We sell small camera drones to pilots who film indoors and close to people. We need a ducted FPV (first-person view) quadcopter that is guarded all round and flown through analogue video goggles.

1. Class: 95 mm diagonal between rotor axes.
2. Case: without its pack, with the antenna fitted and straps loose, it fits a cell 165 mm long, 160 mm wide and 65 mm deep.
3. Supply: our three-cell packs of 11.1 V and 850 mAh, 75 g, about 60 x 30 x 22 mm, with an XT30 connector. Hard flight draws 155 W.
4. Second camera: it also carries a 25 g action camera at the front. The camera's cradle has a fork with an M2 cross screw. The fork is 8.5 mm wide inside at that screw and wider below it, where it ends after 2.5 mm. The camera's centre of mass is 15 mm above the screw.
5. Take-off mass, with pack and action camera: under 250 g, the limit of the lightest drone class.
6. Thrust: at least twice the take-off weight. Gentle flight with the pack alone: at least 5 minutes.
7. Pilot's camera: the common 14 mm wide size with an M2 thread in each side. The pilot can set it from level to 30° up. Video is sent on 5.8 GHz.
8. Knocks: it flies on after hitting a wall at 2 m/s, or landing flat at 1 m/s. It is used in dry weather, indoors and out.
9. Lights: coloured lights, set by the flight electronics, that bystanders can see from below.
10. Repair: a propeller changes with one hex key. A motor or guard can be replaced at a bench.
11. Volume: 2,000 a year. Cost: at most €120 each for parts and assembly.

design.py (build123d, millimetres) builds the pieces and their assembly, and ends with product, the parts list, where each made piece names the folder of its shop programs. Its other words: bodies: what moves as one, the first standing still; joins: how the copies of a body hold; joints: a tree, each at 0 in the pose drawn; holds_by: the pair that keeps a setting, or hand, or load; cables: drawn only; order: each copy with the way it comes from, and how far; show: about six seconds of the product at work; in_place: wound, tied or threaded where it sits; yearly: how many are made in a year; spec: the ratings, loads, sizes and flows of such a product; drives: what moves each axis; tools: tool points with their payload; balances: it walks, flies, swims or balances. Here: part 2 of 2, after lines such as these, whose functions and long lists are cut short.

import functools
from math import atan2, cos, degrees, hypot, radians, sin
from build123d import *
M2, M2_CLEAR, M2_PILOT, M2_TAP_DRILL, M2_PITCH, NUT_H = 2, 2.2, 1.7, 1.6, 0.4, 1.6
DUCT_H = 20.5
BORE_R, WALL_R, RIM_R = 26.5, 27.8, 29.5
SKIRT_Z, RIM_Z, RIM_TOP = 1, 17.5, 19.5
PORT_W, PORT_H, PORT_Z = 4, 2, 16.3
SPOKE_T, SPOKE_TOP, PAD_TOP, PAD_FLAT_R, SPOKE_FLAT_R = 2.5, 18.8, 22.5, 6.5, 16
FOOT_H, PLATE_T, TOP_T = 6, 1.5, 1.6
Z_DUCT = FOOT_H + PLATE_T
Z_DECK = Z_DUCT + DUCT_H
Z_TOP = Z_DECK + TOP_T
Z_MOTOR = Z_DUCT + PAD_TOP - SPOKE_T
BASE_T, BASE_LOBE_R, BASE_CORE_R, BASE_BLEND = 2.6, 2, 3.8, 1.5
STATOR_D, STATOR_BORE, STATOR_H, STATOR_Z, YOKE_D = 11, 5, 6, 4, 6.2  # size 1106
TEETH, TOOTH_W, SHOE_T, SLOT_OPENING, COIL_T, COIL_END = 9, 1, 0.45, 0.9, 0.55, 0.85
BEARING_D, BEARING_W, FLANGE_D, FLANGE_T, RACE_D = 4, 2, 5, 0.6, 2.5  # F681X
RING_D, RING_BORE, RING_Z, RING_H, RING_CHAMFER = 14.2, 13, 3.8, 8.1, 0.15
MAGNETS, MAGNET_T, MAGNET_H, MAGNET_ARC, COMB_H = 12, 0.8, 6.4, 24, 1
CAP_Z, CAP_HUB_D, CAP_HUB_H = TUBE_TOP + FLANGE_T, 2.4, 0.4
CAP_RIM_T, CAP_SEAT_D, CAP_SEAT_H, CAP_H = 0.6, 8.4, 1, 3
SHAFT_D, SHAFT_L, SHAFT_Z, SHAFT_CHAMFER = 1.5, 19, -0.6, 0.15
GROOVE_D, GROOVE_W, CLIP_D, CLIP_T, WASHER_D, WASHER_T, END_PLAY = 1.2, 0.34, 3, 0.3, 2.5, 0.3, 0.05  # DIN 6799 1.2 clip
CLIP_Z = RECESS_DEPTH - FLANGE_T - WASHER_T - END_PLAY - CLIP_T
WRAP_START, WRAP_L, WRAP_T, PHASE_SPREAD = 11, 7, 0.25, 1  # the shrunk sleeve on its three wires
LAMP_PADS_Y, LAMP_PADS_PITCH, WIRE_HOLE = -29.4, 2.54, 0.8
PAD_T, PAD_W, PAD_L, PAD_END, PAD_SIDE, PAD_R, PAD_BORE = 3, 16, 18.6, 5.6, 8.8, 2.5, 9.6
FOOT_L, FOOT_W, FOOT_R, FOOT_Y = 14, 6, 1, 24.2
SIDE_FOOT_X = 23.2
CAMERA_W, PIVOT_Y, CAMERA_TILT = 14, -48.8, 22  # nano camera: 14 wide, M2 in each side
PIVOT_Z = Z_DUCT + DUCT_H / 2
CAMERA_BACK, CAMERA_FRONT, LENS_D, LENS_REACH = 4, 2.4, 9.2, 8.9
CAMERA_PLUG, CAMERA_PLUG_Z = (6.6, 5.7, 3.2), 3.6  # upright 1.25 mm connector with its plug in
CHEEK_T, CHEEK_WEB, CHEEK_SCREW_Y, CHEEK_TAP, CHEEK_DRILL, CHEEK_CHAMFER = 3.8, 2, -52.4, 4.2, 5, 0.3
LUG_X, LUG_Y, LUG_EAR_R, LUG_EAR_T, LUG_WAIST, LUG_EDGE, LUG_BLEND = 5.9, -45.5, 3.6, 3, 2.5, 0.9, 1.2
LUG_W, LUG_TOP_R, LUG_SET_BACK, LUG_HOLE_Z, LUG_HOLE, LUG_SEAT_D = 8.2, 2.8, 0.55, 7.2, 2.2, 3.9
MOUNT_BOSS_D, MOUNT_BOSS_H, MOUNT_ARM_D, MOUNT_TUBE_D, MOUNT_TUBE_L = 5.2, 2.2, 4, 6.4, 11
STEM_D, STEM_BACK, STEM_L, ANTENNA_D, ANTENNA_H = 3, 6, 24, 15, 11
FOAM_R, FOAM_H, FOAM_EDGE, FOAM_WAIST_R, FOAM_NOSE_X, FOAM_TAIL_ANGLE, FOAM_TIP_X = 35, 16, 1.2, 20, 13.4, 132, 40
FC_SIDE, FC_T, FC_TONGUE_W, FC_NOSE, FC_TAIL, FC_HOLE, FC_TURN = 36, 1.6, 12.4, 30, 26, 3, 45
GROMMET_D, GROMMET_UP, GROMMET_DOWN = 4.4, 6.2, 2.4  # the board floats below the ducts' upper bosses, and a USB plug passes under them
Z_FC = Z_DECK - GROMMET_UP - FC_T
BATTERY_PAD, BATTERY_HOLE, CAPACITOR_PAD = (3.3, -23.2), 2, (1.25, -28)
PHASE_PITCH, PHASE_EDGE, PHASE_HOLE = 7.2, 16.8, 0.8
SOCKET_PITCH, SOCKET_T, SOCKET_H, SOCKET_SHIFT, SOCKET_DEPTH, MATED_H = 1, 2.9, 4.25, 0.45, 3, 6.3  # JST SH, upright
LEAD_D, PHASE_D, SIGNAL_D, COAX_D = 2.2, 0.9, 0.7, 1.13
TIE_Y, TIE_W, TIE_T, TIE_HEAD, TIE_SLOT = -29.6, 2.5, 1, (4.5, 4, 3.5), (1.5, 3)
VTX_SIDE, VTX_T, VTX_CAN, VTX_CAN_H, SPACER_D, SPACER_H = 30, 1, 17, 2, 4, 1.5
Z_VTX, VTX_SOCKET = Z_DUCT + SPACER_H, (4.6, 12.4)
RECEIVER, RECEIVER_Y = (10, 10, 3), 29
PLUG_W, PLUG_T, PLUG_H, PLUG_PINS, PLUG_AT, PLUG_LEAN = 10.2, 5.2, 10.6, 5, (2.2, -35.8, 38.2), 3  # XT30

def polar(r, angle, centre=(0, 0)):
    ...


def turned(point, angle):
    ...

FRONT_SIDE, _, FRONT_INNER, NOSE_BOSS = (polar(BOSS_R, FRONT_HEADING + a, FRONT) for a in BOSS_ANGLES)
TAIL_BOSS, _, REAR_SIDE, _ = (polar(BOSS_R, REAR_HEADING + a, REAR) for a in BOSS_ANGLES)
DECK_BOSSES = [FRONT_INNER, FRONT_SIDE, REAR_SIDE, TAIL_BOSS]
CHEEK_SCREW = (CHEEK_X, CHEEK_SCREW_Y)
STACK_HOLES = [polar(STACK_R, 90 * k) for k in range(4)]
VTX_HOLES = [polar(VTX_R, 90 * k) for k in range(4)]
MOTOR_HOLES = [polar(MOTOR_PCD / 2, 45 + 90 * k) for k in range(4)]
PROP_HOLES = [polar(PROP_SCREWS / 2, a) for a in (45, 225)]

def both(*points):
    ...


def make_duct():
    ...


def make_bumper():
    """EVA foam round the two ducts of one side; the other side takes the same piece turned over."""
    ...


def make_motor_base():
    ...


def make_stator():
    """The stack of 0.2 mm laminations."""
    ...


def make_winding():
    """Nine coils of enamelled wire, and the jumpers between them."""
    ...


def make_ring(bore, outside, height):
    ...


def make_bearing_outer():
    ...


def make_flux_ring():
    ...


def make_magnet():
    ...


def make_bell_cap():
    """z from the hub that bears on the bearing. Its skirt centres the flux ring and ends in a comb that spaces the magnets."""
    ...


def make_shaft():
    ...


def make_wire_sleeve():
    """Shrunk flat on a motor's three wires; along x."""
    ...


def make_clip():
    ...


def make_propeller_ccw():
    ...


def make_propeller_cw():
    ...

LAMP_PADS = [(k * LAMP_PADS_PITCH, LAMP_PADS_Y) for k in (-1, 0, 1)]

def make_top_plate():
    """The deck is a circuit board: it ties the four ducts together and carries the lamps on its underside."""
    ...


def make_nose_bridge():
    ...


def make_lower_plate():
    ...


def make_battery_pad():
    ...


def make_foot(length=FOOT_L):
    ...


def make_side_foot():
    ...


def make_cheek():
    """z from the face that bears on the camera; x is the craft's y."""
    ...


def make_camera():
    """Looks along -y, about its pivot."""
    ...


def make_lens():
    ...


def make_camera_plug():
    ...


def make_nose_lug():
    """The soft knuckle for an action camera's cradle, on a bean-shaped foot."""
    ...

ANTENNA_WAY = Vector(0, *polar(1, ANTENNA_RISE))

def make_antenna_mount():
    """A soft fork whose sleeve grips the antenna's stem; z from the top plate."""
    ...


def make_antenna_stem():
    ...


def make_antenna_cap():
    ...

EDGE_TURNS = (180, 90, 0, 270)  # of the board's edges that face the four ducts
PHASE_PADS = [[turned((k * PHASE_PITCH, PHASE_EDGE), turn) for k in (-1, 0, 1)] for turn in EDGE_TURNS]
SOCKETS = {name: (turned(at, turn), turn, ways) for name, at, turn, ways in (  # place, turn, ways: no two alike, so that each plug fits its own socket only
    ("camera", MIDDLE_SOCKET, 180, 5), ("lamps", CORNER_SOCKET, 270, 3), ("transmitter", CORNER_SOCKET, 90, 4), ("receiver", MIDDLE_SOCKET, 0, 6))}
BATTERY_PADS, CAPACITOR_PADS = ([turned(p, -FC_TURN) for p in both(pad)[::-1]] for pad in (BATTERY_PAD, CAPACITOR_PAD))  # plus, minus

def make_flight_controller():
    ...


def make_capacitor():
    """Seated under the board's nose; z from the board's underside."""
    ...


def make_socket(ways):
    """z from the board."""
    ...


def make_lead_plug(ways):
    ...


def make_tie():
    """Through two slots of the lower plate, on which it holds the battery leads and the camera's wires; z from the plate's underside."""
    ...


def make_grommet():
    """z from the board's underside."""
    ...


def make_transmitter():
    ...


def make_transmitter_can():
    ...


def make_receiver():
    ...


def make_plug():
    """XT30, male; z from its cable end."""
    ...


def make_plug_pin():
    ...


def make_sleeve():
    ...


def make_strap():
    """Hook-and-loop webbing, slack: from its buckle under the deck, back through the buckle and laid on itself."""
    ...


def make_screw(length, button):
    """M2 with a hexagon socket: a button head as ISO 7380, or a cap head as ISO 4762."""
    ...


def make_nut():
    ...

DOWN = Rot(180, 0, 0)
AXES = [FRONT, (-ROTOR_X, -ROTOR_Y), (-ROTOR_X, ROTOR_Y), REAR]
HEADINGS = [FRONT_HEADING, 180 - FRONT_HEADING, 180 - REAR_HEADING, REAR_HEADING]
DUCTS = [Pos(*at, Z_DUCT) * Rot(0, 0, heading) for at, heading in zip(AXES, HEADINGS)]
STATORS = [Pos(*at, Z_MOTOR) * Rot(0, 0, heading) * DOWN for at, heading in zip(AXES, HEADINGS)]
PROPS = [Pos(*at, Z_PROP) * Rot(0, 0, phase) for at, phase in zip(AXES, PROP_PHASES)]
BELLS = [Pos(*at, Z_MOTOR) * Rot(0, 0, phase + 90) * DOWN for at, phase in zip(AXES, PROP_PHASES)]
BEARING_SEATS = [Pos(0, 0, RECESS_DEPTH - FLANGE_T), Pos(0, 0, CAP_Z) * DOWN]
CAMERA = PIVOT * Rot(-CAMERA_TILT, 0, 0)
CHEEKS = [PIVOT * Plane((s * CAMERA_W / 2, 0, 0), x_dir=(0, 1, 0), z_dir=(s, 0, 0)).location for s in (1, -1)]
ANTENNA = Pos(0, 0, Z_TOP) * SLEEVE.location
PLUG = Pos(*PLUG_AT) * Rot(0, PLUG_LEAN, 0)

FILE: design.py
Z_FOAM = Z_DUCT + RIM_Z - FOAM_H
CONTROLLER = Pos(0, 0, Z_FC) * Rot(0, 0, FC_TURN)
SEATS = {name: CONTROLLER * Pos(*at) * Rot(0, 0, turn) * DOWN for name, (at, turn, _) in SOCKETS.items()}
PHASE_Z = PAD_TOP - SPOKE_T - STATOR_Z + COIL_END + PHASE_D / 2  # in the duct, where a motor's wires leave its coils

if __name__ == "__main__":
    duct, bumper, cheek, foot = make_duct(), make_bumper(), make_cheek(), make_foot()
    side_foot, wrap = make_side_foot(), make_wire_sleeve()
    socket, lead_plug = ({name: make(ways) for name, (_, _, ways) in SOCKETS.items()} for make in (make_socket, make_lead_plug))
    base, stator, winding, cap, ring, magnet, shaft = make_motor_base(), make_stator(), make_winding(), make_bell_cap(), make_flux_ring(), make_magnet(), make_shaft()
    outer, inner, washer, clip = make_bearing_outer(), make_ring(SHAFT_D, RACE_D, BEARING_W), make_ring(SHAFT_D + 0.05, WASHER_D, WASHER_T), make_clip()
    ccw, cw = make_propeller_ccw(), make_propeller_cw()
    grommet, spacer, nut, pin, sleeve = make_grommet(), make_ring(M2_CLEAR, SPACER_D, SPACER_H), make_nut(), make_plug_pin(), make_sleeve()
    button = {length: make_screw(length, True) for length in (4, 5, 6, 7, 14)}
    bright = {length: make_screw(length, False) for length in (6, 8)}
    assembly = Compound(children=[
        Pos(0, 0, Z_DECK) * make_top_plate(),  # Top plate-1
        *[at * duct for at in DUCTS],  # Duct
        Pos(0, 0, FOOT_H) * make_lower_plate(),  # Lower plate-1
        Pos(0, 0, Z_FOAM) * bumper,  # Bumper-1
        Pos(0, 0, Z_FOAM + FOAM_H) * Rot(0, 180, 0) * bumper,  # Bumper-2
        *[Pos(0, s * FOOT_Y, 0) * foot for s in (-1, 1)],  # Foot
        *[Pos(s * SIDE_FOOT_X, 0, 0) * side_foot for s in (-1, 1)],  # Side foot
        Pos(0, 0, Z_TOP) * make_battery_pad(),  # Battery pad-1
        Pos(0, 0, 0) * make_strap(),  # Strap-1
        *[at * base for at in STATORS],  # Motor base
        *[at * Pos(0, 0, STATOR_Z) * stator for at in STATORS],  # Stator
        *[at * Pos(0, 0, STATOR_Z) * winding for at in STATORS],  # Winding
        *[at * seat * outer for at in STATORS for seat in BEARING_SEATS],  # Bearing outer ring
        *[at * seat * inner for at in BELLS for seat in BEARING_SEATS],  # Bearing inner ring
        *[at * Pos(0, 0, CAP_Z) * cap for at in BELLS],  # Bell cap
        *[at * Pos(0, 0, RING_Z) * ring for at in BELLS],  # Flux ring
        *[at * Pos(0, 0, STATOR_Z + STATOR_H / 2) * Rot(0, 0, k * 360 / MAGNETS) * magnet for at in BELLS for k in range(MAGNETS)],  # Magnet
        *[at * Pos(0, 0, SHAFT_Z) * shaft for at in BELLS],  # Shaft
        *[at * BEARING_SEATS[0] * Pos(0, 0, -WASHER_T) * washer for at in BELLS],  # Thrust washer
        *[at * Pos(0, 0, CLIP_Z) * clip for at in BELLS],  # Shaft clip
        *[at * Pos(WRAP_START, 0, PHASE_Z) * wrap for at in DUCTS],  # Wire sleeve
        *[at * ccw for at in PROPS[0::2]],  # Propeller CCW
        *[at * cw for at in PROPS[1::2]],  # Propeller CW
        *[at * Pos(*hole) * DOWN * button[7] for at in PROPS for hole in PROP_HOLES],  # Propeller screw
        *[at * Pos(*hole, PAD_TOP) * button[5] for at in DUCTS for hole in MOTOR_HOLES],  # Motor screw
        *[Pos(*at, Z_TOP) * bright[6] for at in both(*DECK_BOSSES[:3])],  # Deck screw
        *[Pos(*at, Z_TOP + MOUNT_BOSS_H) * bright[8] for at in both(TAIL_BOSS)],  # Tail screw
        *[Pos(*at, Z_DECK + PLATE_T) * bright[6] for at in both(NOSE_BOSS)],  # Bridge screw
        *[Pos(*at, FOOT_H) * DOWN * bright[6] for at in both(*DECK_BOSSES, NOSE_BOSS)],  # Belly screw
        Pos(0, 0, Z_DECK) * make_nose_bridge(),  # Nose bridge-1
        *[at * cheek for at in CHEEKS],  # Cheek
        *[at * button[5] for at in [Pos(*p, Z_DECK + PLATE_T) for p in both(CHEEK_SCREW)] + [Pos(*p, FOOT_H) * DOWN for p in both(CHEEK_SCREW)]],  # Cheek screw
        CAMERA * make_camera(),  # Camera-1
        CAMERA * make_lens(),  # Lens-1
        CAMERA * make_camera_plug(),  # Camera plug-1
        *[at * Pos(0, 0, CHEEK_WEB) * button[4] for at in CHEEKS],  # Pivot screw
        Pos(0, LUG_Y, Z_DECK + PLATE_T) * make_nose_lug(),  # Nose lug-1
        *[Pos(*at, Z_DECK + PLATE_T + LUG_EAR_T) * button[7] for at in both((LUG_X, LUG_Y))],  # Lug screw
        *[Pos(*at, Z_DECK - NUT_H) * Rot(0, 0, 30) * nut for at in both((LUG_X, LUG_Y))],  # Lug nut
        Pos(0, 0, Z_TOP) * make_antenna_mount(),  # Antenna mount-1
        ANTENNA * make_antenna_stem(),  # Antenna stem-1
        ANTENNA * make_antenna_cap(),  # Antenna cap-1
        CONTROLLER * make_flight_controller(),  # Flight controller-1
        SEATS["lamps"] * socket["lamps"],  # Three-pole socket-1
        SEATS["lamps"] * lead_plug["lamps"],  # Three-pole plug-1
        SEATS["transmitter"] * socket["transmitter"],  # Four-pole socket-1
        SEATS["transmitter"] * lead_plug["transmitter"],  # Four-pole plug-1
        SEATS["camera"] * socket["camera"],  # Five-pole socket-1
        SEATS["camera"] * lead_plug["camera"],  # Five-pole plug-1
        SEATS["receiver"] * socket["receiver"],  # Six-pole socket-1
        SEATS["receiver"] * lead_plug["receiver"],  # Six-pole plug-1
        Pos(0, CAPACITOR_PAD[1], Z_FC) * make_capacitor(),  # Capacitor-1
        Pos(0, TIE_Y, FOOT_H) * make_tie(),  # Cable tie-1
        *[Pos(*at, Z_FC) * grommet for at in STACK_HOLES],  # Grommet
        *[Pos(*at, Z_TOP) * button[14] for at in STACK_HOLES],  # Stack screw
        *[Pos(*at, Z_FC - GROMMET_DOWN - NUT_H) * nut for at in STACK_HOLES],  # Stack nut
        Pos(0, 0, Z_VTX) * make_transmitter(),  # Video transmitter-1
        Pos(0, 0, Z_VTX) * make_transmitter_can(),  # Transmitter shield-1
        *[Pos(*at, Z_DUCT) * spacer for at in VTX_HOLES],  # Spacer
        *[Pos(*at, FOOT_H) * DOWN * button[6] for at in VTX_HOLES],  # Transmitter screw
        *[Pos(*at, Z_VTX + VTX_T) * nut for at in VTX_HOLES],  # Transmitter nut
        Pos(0, RECEIVER_Y, Z_DUCT) * make_receiver(),  # Receiver-1
        PLUG * make_plug(),  # Battery plug-1
        *[PLUG * Pos(s * PLUG_PINS / 2, 0) * pin for s in (-1, 1)],  # Plug pin
        PLUG * Pos(-PLUG_PINS / 2, 0) * sleeve,  # Red sleeve-1
        PLUG * Pos(PLUG_PINS / 2, 0) * sleeve,  # Black sleeve-1
    ])


# ======== Product
def copies(name, count, first=1):
    return [f"{name}-{k}" for k in range(first, first + count)]


def share(name, motor, count=1):
    """The copies of a piece that belong to one motor."""
    return copies(name, count, motor * count + 1)


def thread(male, start, end, pitch=M2_PITCH):
    return {"male": male, "d": M2, "pitch": pitch, "from": list(start), "to": list(end)}


def button_screw(length):
    """Locked dry, since liquid thread lock crazes polycarbonate."""
    return {"bought": f"button head socket screw M2x{length}, 10.9, self-locking with a nylon patch", "material": "steel", "finish": "blackened steel", "threads": [thread(True, (0, 0, 0), (0, 0, -length))]}


def forming_screw(length):
    return {"bought": f"thread-forming socket cap screw M2x{length}, A2", "material": "stainless steel 304", "finish": "stainless steel",
            "threads": [thread(True, (0, 0, 0), (0, 0, -length), -M2_PITCH)]}


def put(what, way, travel, **more):
    return {"put": [what] if isinstance(what, str) else what, "from": list(way), "travel": travel, **more}


def stop(at, way=None, body="frame"):
    """One point of a cable."""
    return [body, [round(v, 2) for v in at], *([[round(v, 3) for v in Vector(way).normalized()]] if way else [])]


def wire(d, colour, *stops):
    return {"d": d, "finish": f"{colour} rubber", "through": list(stops)}


def on_board(pad, z):
    return Vector(*turned(pad, FC_TURN), z)


UP, BELOW = (0, 0, 1), (0, 0, -1)
ROTORS = ["front left rotor", "front right rotor", "rear right rotor", "rear left rotor"]
PROPELLERS = ["Propeller CCW-1", "Propeller CW-1", "Propeller CCW-2", "Propeller CW-2"]
SPINS = (1, -1, 1, -1)
KV, VOLTS, IDLE_AMPS, STEADY_AMPS, PEAK_AMPS = 6500, 11.1, 0.5, 5, 7
KT = 9.55 / KV  # N m an ampere
TILT_DOWN, TILT_UP = 40, 96  # from level, where the camera's plug meets bridge and lower plate; it flies at 0 to 30 up


def pole(name, k):
    """Where a wire leaves its plug."""
    return stop((SEATS[name] * Pos((k - (SOCKETS[name][2] - 1) / 2) * SOCKET_PITCH, SOCKET_SHIFT, MATED_H)).position, BELOW)


def coil(radius, z, *angles):
    """Part of a slack loop round the middle of the bay, anticlockwise."""
    return [stop((*polar(radius, a), z), (*polar(1, a + 90), 0)) for a in angles]


def motor_wires(motor):
    """Three phases: along the slotted spoke, under its bar, through the wall and in a loop over the board. With that slack they are soldered from below while the duct stands off."""
    duct, along, turn = DUCTS[motor], Vector(polar(1, HEADINGS[motor])), EDGE_TURNS[motor] + FC_TURN
    side = 1 if turned(tuple((duct * Pos(WALL_R, 0)).position), -turn)[0] > 0 else -1  # of the board's edge, on which the wires arrive

    def over(u, v, height, way):
        return stop((*turned((side * u, v), turn), Z_FC + FC_T + height), (*turned((side * way[0], way[1]), turn), 0))

    for k, (inward, outward, height) in zip((-1, 0, 1), ((3, -6.2, 2), (6.4, 0, 2), (0.6, 7, 2.9))):
        run = [stop((duct * Pos(x, -side * k * PHASE_SPREAD, z)).position, along) for x, z in ((4.8, PHASE_Z), (WRAP_START, PHASE_Z), (WRAP_START + WRAP_L, PHASE_Z), (WALL_R - 4, PORT_Z), (WALL_R, PORT_Z))]
        yield wire(PHASE_D, "black", *run, over(inward, 9.6, height, (-0.1, -1)), over((inward + outward) / 2, 6, height + 0.4, (outward - inward, 0)), over(outward, 9.6, 2.9, (0, 1)),
                   over(k * PHASE_PITCH, PHASE_EDGE - 2.9, 2.9, (0, 1)), stop(on_board(PHASE_PADS[motor][1 + side * k], Z_FC + FC_T), BELOW))


def battery_wires():
    """Down from the board, under the tie and up to the plug: a pull ends at the lower plate, and the board stays free to float."""
    bend = BATTERY_PAD[1] - TIE_Y
    for pad, side, colour in zip(BATTERY_PADS, (-1, 1), ("red", "black")):
        start, x, low = on_board(pad, Z_FC), (SIGNAL_D + side * LEAD_D) / 2, Z_DUCT + LEAD_D / 2
        rise, end = ((PLUG * Pos(side * PLUG_PINS / 2, 0, z)).position for z in (-8, 0))
        yield wire(LEAD_D, colour, stop(start, BELOW), stop((start.X - side * 0.4, start.Y, low + bend), (-side * 0.15, 0, -1)), stop((x, TIE_Y, low), (0, -1, 0)),
                   stop((x + 1.6, TIE_Y - bend, low + bend), (0.2, 0, 1)), stop(rise, end - rise), stop(end, end - rise))


def camera_wires():
    """Under the tie, then in a loop beside the camera that has the slack for its whole tilt."""
    back = turned((1, 0), -CAMERA_TILT)
    for k, colour in zip((1, 0, -1), ("yellow", "red", "black")):
        x, z = 0.8 * k, Z_DUCT + (1.5 + k) * SIGNAL_D
        yield wire(SIGNAL_D, colour, pole("camera", 2 - k), stop((x + 1, x - 4.2, 11.9), (-0.3, -1, 0)), stop((x - 3.6, -15, 11.9), (-0.2, -1, -0.1)), stop((-4, -23, z + 0.2), (0.1, -1, -0.1)),
                   *(stop((-LEAD_D, TIE_Y + s * TIE_W / 2, z), (0, -1, 0)) for s in (1, -1)),
                   stop((x - 4.4, -39, 10.4), (-0.4, -1, 0.6)), stop((x - 5.8, -41.4, 15), (0, 0, 1)), stop((x - 5, -37.6, 18 - x), (0.5, 1, -0.1)),
                   stop((CAMERA * Pos(1.25 * k, CAMERA_BACK + CAMERA_PLUG[1], CAMERA_PLUG_Z)).position, (0.8, -back[0], -back[1]), "camera"))


def lamp_wires():
    """Round the board's left corner, and over it to the deck's front edge."""
    for k, (hole, colour) in enumerate(zip((LAMP_PADS[1], LAMP_PADS[0], LAMP_PADS[2]), ("green", "red", "black"))):
        y, high = -0.8 * k, Z_DECK - 2.2
        yield wire(SIGNAL_D, colour, pole("lamps", k), stop((22.6, y + 0.8, 11.9), (1, -0.2, 0)), stop((26.8, y - 0.8, 16.5), UP), stop((26.8, y - 0.8, 22), UP), stop((23, y - 1.2, high), (-1, -0.2, 0)),
                   stop((13, y - 4, high), (-1, -0.6, 0)), stop((3.4 - y, -15, high), (-0.3, -1, 0)), stop((hole[0], LAMP_PADS_Y + 2.2, high), (0, -1, 0)), stop((*hole, Z_DECK), UP))


def belly_wires():
    """Each lies in a loop that lets the lower plate come 40 mm away while it is plugged in."""
    top = Z_VTX + VTX_T
    for k, colour in enumerate(("yellow", "green", "red", "black")):
        out = 0.8 * k
        yield wire(SIGNAL_D, colour, pole("transmitter", k), stop((-17.6 - out, -4 - out / 3, 11.9), (1, -1, 0)), stop((-12, -5 - out, 11.4), (1, 0, -0.1)), *coil(8.8 + out, top + SIGNAL_D / 2, 270, 0, 80),
                   stop((*turned((1.5 * k - 2.25, VTX_SIDE / 2 - 2), 45), top + SIGNAL_D / 2), (-1, 1, 0)))
    for k, colour in enumerate(("white", "green", "red", "black")):
        out = 0.8 * k
        yield wire(SIGNAL_D, colour, pole("receiver", k + 1), *coil(6 + out, 11.6, 215), *coil(6 + out, 11.1, 300, 30), stop((out - 5.6, 15, 11.2), (-0.3, 1, 0)),
                   stop((1.2 * k - 4, RECEIVER_Y - RECEIVER[1] / 2, Z_DUCT + RECEIVER[2] / 2), (0.3, 1, -0.2)))
    yield wire(COAX_D, "black", stop((*VTX_SOCKET, top + 1.3), (-1, 0, 0.3)), *coil(10, 14.4, 150, 240, 330), stop((7.4, 14, 15), (0, 1, 0.2)), stop((7.5, 21.4, 21), (0, 0.3, 1)),  # clear of a USB plug
               stop((3.4, 26, 25.8), (-0.5, 1, 0.1)), stop((0.6, 33.5, 26), (-0.2, 1, 0.3)), stop((ANTENNA * Pos(0, 0, -STEM_BACK)).position, (0, 1, 1.1)))


def motor_steps(m):
    """One motor under its duct's pad, and the sleeve on its wires while their ends are free; the duct then slides in under the deck, over the board's edge."""
    motor = [copy for piece, count in {**STATOR_PARTS, **BELL_PARTS}.items() for copy in share(piece, m, count)]
    return [{"group": f"duct {m + 1}", "steps": [{"put": share("Duct", m)}, put(motor, BELOW, 25), put(share("Motor screw", m, 4), UP, 8), {"put": share("Wire sleeve", m), "in_place": "threaded"}]},
            put(f"@duct {m + 1}", (*AXES[m], -4), 30)]


STATOR_PARTS = {"Motor base": 1, "Stator": 1, "Winding": 1, "Bearing outer ring": 2}
BELL_PARTS = {"Bell cap": 1, "Flux ring": 1, "Magnet": MAGNETS, "Shaft": 1, "Bearing inner ring": 2, "Thrust washer": 1, "Shaft clip": 1}
CONNECTORS = [(f"{size}-pole socket-1", f"{size}-pole plug-1") for size in ("Three", "Four", "Five", "Six")]
MOTOR = f"brushless outrunner motor 1106, {KV} rpm/V, {VOLTS} V, {STEADY_AMPS} A steady and {PEAK_AMPS} A peak, with pressed and balanced bell"
PROPELLER = "propeller 2036 with four blades, balanced, T-mount with 1.5 bore"
NANO = "nano FPV camera 14 x 14 with brass M2 side threads, 5 V 0.5 W"
AERIAL = "5.8 GHz circular antenna with U.FL lead"
VTX = "5.8 GHz video transmitter, 25 to 400 mW, 5 V 2 W, 25.5 x 25.5"
XT30 = "XT30 plug for an 11.1 V pack, male, 30 A, with sleeved 18 AWG lead"
NUT = {"bought": "ISO4032 M2"}
PLATE = {"material": "aluminium 7075-T6", "finish": "#24262a anodised aluminium"}

product = {
    "name": "95 mm ducted FPV quadcopter",
    "yearly": 2000,
    "pieces": {
        "Duct": {"folder": "duct", "material": "PC", "finish": "#eef0f6 plastic"},
        "Top plate": {"folder": "top_plate", "material": "FR4", "finish": "black plastic"},
        "Lower plate": {"folder": "lower_plate", **PLATE},
        "Nose bridge": {"folder": "nose_bridge", **PLATE},
        "Cheek": {"folder": "cheek", "material": "aluminium 6061-T6", "finish": "#33373f anodised aluminium",
                  "threads": [thread(False, (CHEEK_SCREW_Y - PIVOT_Y, s * DUCT_H / 2, CHEEK_T / 2), (CHEEK_SCREW_Y - PIVOT_Y, s * (DUCT_H / 2 - CHEEK_TAP), CHEEK_T / 2)) for s in (1, -1)]},
        "Nose lug": {"folder": "nose_lug", "material": "TPU", "finish": "white plastic"},
        "Antenna mount": {"folder": "antenna_mount", "material": "TPU", "finish": "white plastic"},
        "Bumper": {"folder": "bumper", "material": "foam", "finish": "#26282c rubber"},
        "Foot": {"folder": "foot", "material": "foam", "finish": "black rubber"},
        "Side foot": {"folder": "side_foot", "material": "foam", "finish": "black rubber"},
        "Battery pad": {"folder": "battery_pad", "material": "silicone", "finish": "black rubber"},
        "Flight controller": {"folder": "flight_controller", "material": "FR4", "finish": "black plastic"},
        "Motor base": {"bought": MOTOR, "material": "aluminium", "finish": "#1a1a1e anodised aluminium", "grams": 0.64,
                       "threads": [thread(False, (*hole, 0), (*hole, BASE_T)) for hole in MOTOR_HOLES]},
        "Bell cap": {"bought": MOTOR, "material": "aluminium", "finish": "#1a1a1e anodised aluminium", "grams": 0.7,
                     "threads": [thread(False, (*hole, CAP_H), (*hole, CAP_HUB_H)) for hole in PROP_HOLES]},
        "Flux ring": {"bought": MOTOR, "material": "steel", "finish": "#7a45c8 chrome", "grams": 1.6},  # an iridescent vapour coat
        "Shaft": {"bought": MOTOR, "material": "stainless steel 420", "finish": "stainless steel", "grams": 0.26},
        "Stator": {"bought": MOTOR, "material": "steel", "finish": "#3c4a44 paint", "grams": 1.8},
        "Winding": {"bought": MOTOR, "material": "copper", "finish": "copper", "grams": 0.78},
        "Magnet": {"bought": MOTOR, "material": "steel", "finish": "nickel", "grams": 0.099},
        "Bearing outer ring": {"bought": MOTOR, "material": "steel", "finish": "steel", "grams": 0.11},
        "Bearing inner ring": {"bought": MOTOR, "material": "steel", "finish": "steel", "grams": 0.05},
        "Thrust washer": {"bought": MOTOR, "material": "brass", "finish": "brass", "grams": 0.008},
        "Shaft clip": {"bought": MOTOR, "material": "spring steel", "finish": "steel", "grams": 0.01},
        "Propeller CCW": {"bought": f"{PROPELLER}, anticlockwise", "material": "PC", "finish": "#8d919c plastic", "grams": 0.8},
        "Propeller CW": {"bought": f"{PROPELLER}, clockwise", "material": "PC", "finish": "#8d919c plastic", "grams": 0.8},
        "Wire sleeve": {"bought": "heat-shrink sleeve 3 x 7", "material": "rubber", "finish": "black rubber"},
        "Three-pole socket": {"bought": "JST BM03B-SRSS-TB socket, SH 1.0, 1 A", "material": "PA6", "finish": "white plastic", "grams": 0.09},
        "Four-pole socket": {"bought": "JST BM04B-SRSS-TB socket, SH 1.0, 1 A", "material": "PA6", "finish": "white plastic", "grams": 0.11},
        "Five-pole socket": {"bought": "JST BM05B-SRSS-TB socket, SH 1.0, 1 A", "material": "PA6", "finish": "white plastic", "grams": 0.13},
        "Six-pole socket": {"bought": "JST BM06B-SRSS-TB socket, SH 1.0, 1 A", "material": "PA6", "finish": "white plastic", "grams": 0.15},
        "Three-pole plug": {"bought": "JST SHR-03V-S plug with crimped leads", "material": "PA6", "finish": "white plastic", "grams": 0.05},
        "Four-pole plug": {"bought": "JST SHR-04V-S plug with crimped leads", "material": "PA6", "finish": "white plastic", "grams": 0.06},
        "Five-pole plug": {"bought": "JST SHR-05V-S plug with crimped leads", "material": "PA6", "finish": "white plastic", "grams": 0.07},
        "Six-pole plug": {"bought": "JST SHR-06V-S plug with crimped leads", "material": "PA6", "finish": "white plastic", "grams": 0.08},
        "Camera": {"bought": NANO, "material": "ABS", "finish": "black plastic", "grams": 2.1,
                   "threads": [thread(False, (s * CAMERA_W / 2, 0, 0), (s * (CAMERA_W / 2 - 3), 0, 0)) for s in (1, -1)]},
        "Lens": {"bought": NANO, "material": "glass", "finish": "#1a1830 plastic", "grams": 0.1},
        "Camera plug": {"bought": NANO, "material": "PA6", "finish": "white plastic", "grams": 0.1},
        "Video transmitter": {"bought": VTX, "material": "FR4", "finish": "black plastic", "grams": 3.4},
        "Transmitter shield": {"bought": VTX, "material": "steel", "finish": "nickel", "grams": 1.2},
        "Receiver": {"bought": "2.4 GHz serial radio receiver with ceramic aerial, sleeved, 5 V 0.3 W", "material": "FR4", "finish": "black plastic", "grams": 0.6},
        "Antenna stem": {"bought": AERIAL, "material": "PVC", "finish": "black plastic", "grams": 0.8},
        "Antenna cap": {"bought": AERIAL, "material": "PC", "finish": "#9c1a28 plastic", "grams": 1.5},
        "Capacitor": {"bought": "low-ESR polymer electrolytic capacitor 220 uF 25 V, 6.3 x 8", "material": "aluminium", "finish": "#1c1c20 plastic", "grams": 0.5},
        "Battery plug": {"bought": XT30, "material": "PA6", "finish": "#f0aa28 plastic", "grams": 0.4},
        "Plug pin": {"bought": XT30, "material": "brass", "finish": "gold", "grams": 0.25},
        "Red sleeve": {"bought": XT30, "material": "rubber", "finish": "#b01c2c rubber", "grams": 0.5},
        "Black sleeve": {"bought": XT30, "material": "rubber", "finish": "black rubber", "grams": 0.5},
        "Strap": {"bought": "hook-and-loop battery strap 10 x 150 with buckle", "material": "fabric", "finish": "#17181b rubber", "grams": 1.5},
        "Cable tie": {"bought": "nylon cable tie 2.5 x 100, 80 N", "material": "PA6", "finish": "black plastic"},
        "Grommet": {"bought": "silicone anti-vibration grommet M2 for a 3 mm hole", "material": "silicone", "finish": "#1e9be0 rubber"},
        "Spacer": {"bought": "nylon spacer M2, 4 x 1.5", "material": "PA6", "finish": "black plastic"},
        "Motor screw": button_screw(5), "Propeller screw": button_screw(7), "Cheek screw": button_screw(5), "Pivot screw": button_screw(4), "Lug screw": button_screw(7),
        "Stack screw": button_screw(14), "Transmitter screw": button_screw(6),
        "Deck screw": forming_screw(6), "Tail screw": forming_screw(8), "Bridge screw": forming_screw(6), "Belly screw": forming_screw(6),
        "Lug nut": NUT, "Stack nut": NUT, "Transmitter nut": NUT},
    "bodies": {
        "frame": ["Top plate-1"],
        **{name: [PROPELLERS[m], *(copy for piece, count in {**BELL_PARTS, "Propeller screw": 2}.items() for copy in share(piece, m, count))] for m, name in enumerate(ROTORS)},
        "camera": ["Camera-1", "Lens-1", "Camera plug-1", *copies("Pivot screw", 2)]},
    "joins": [
        *[[socket, "Flight controller-1", "solder"] for socket, _ in CONNECTORS], *[[plug, socket, "press"] for socket, plug in CONNECTORS],
        *[[f"Bumper-{side}", f"Duct-{duct}", "glue"] for side, duct in ((1, 1), (1, 4), (2, 2), (2, 3))],
        *[[copy, "Lower plate-1", "glue"] for copy in (*copies("Foot", 2), *copies("Side foot", 2), "Receiver-1")], ["Battery pad-1", "Top plate-1", "glue"],  # adhesive tape
        ["Strap-1", "Top plate-1", "tie"],  # only threaded through two slots and its buckle
        ["Antenna stem-1", "Antenna mount-1", "press"], ["Capacitor-1", "Flight controller-1", "solder"], ["Cable tie-1", "Lower plate-1", "tie"]],
    "joints": [
        *[{"name": name, "type": "hinge", "on": "frame", "moves": name, "at": [*AXES[m], Z_MOTOR - STATOR_Z], "axis": [0, 0, SPINS[m]]} for m, name in enumerate(ROTORS)],
        {"name": "camera tilt", "type": "hinge", "on": "frame", "moves": "camera", "at": [0, PIVOT_Y, PIVOT_Z], "axis": [-1, 0, 0],
         "range": [-TILT_DOWN - CAMERA_TILT, TILT_UP - CAMERA_TILT], "holds_by": ["Camera-1", "Cheek-1"]}],  # both cheeks clamp it alike
    "drives": [{"joint": name, "by": [f"Stator-{m + 1}", f"Flux ring-{m + 1}"], "rated": round(KT * (STEADY_AMPS - IDLE_AMPS), 4), "peak": round(KT * (PEAK_AMPS - IDLE_AMPS), 4),
                "speed": round(KV * VOLTS * 6, -3), "brake": False}  # without its propeller; with it, about half as fast
               for m, name in enumerate(ROTORS)],
    "tools": [{"on": "Battery pad-1", "at": [0, 0, Z_TOP + PAD_T], "payload_kg": 0.075}, {"on": "Nose lug-1", "at": [0, LUG_Y, Z_DECK + PLATE_T + LUG_HOLE_Z], "payload_kg": 0.025}],
    "balances": True,
    # Rails
    #   Battery, 11.1 V (12.6 full), 14 A in hard flight and 28 A at the peak: a three-cell pack, sold apart, through the XT30 plug and two 18 AWG leads to J1 of the flight controller,
    #     and on through its 0.5 milliohm shunt, by which the processor reads the current and holds the throttle down to that peak.
    #   5 V, 2 A: the flight controller's converter. It feeds camera (0.1 A), transmitter (0.4 A), the 4.5 V rail and, through a switch that limits at 1 A, the eight lamps (0.7 A).
    #   4.5 V, 0.21 A: from 5 V or from USB, through a diode each. It feeds the receiver (0.06 A) and the 3.3 V regulator, and USB feeds nothing else.
    #   3.3 V, 0.15 A: that regulator. It feeds the processors, gyro, overlay chip, current amplifier and log memory.
    # Loads
    #   Each motor, 7 A at the throttle limit and about 50 A with its propeller jammed, until its processor finds the stall: three half bridges of 70 A switches, M1 to M4,
    #     by three 28 AWG wires through the slotted spoke. They are soldered, since no plug of this size bears that current. No brake or encoder: the idle phase is sensed.
    #   By keyed plugs of four widths: camera J3 (five poles: video, 5 V, ground), lamps J4 (three: data, 5 V, ground), transmitter J5 (four: video, data, 5 V, ground) with its coax to the antenna,
    #     receiver J6 (six: serial pair, 4.5 V, ground). The outer poles of J3 and J6 stay empty.
    #   There is no stop button: the receiver's arming channel and its loss of link stop the motors, and the plug isolates them.
    #   There is no fuse: the pack's voltage and current are measured and shown to the pilot.
    "cables": [*(w for m in range(4) for w in motor_wires(m)), *battery_wires(), *camera_wires(), *lamp_wires(), *belly_wires()],

    "order": [
        {"put": ["Top plate-1"]}, put("Battery pad-1", UP, 5), {"put": ["Strap-1"], "in_place": "threaded"},
        {"group": "controller", "steps": [{"put": ["Flight controller-1"]}, put([socket for socket, _ in CONNECTORS], BELOW, 6), put("Capacitor-1", BELOW, 6), put(copies("Grommet", 4), UP, 8)]},
        put("@controller", BELOW, 25), put(["Battery plug-1", *copies("Plug pin", 2), "Red sleeve-1", "Black sleeve-1"], UP, 15),
        put(copies("Stack screw", 4), UP, 16), put(copies("Stack nut", 4), BELOW, 5),
        *[step for m in range(4) for step in motor_steps(m)],
        put(copies("Deck screw", 6), UP, 8),
        {"group": "antenna", "steps": [{"put": ["Antenna mount-1"]}, put(["Antenna stem-1", "Antenna cap-1"], ANTENNA_WAY, 22)]},
        put("@antenna", UP, 12), put(copies("Tail screw", 2), UP, 10),
        {"group": "nose", "steps": [
            {"put": ["Camera-1", "Lens-1", "Camera plug-1"]}, put("Cheek-1", (1, 0, 0), 6), put("Cheek-2", (-1, 0, 0), 6), put("Pivot screw-1", (1, 0, 0), 8), put("Pivot screw-2", (-1, 0, 0), 8),
            {"group": "bridge", "steps": [{"put": ["Nose bridge-1"]}, put("Nose lug-1", UP, 5), put(copies("Lug screw", 2), UP, 16), put(copies("Lug nut", 2), BELOW, 5)]},
            put("@bridge", UP, 8), put(copies("Cheek screw", 2), UP, 8)]},
        put("@nose", (0, -1, 0), 30), put(copies("Bridge screw", 2), UP, 8),
        put(copies("Bumper", 2), BELOW, 20), put([plug for _, plug in CONNECTORS], BELOW, 8),
        {"group": "belly", "steps": [
            {"put": ["Lower plate-1"]}, put(copies("Transmitter screw", 4), BELOW, 10), put(copies("Spacer", 4), UP, 8), put(["Video transmitter-1", "Transmitter shield-1"], UP, 6),
            put(copies("Transmitter nut", 4), UP, 5), put("Receiver-1", UP, 5)]},
        put("@belly", BELOW, 12), put([*copies("Belly screw", 10), *copies("Cheek screw", 2, 3)], BELOW, 8), {"put": ["Cable tie-1"], "in_place": "tied"},
        put([*copies("Foot", 2), *copies("Side foot", 2)], BELOW, 5),
        put(PROPELLERS, BELOW, 12), put(copies("Propeller screw", 8), BELOW, 9)],
    "show": [
        {"move": {"camera tilt": -CAMERA_TILT - 20}, "seconds": 0.8}, {"move": {"camera tilt": 35 - CAMERA_TILT}, "seconds": 0.9}, {"light": True, "seconds": 0.4},
        {"move": {name: 360 for name in ROTORS}, "seconds": 1.2}, {"move": {name: 2880 for name in ROTORS}, "seconds": 2.7, "steady": True}],
    "spec": {"grams": 117, "size": [141, 146, 58], "volts": VOLTS, "watts": 155}}
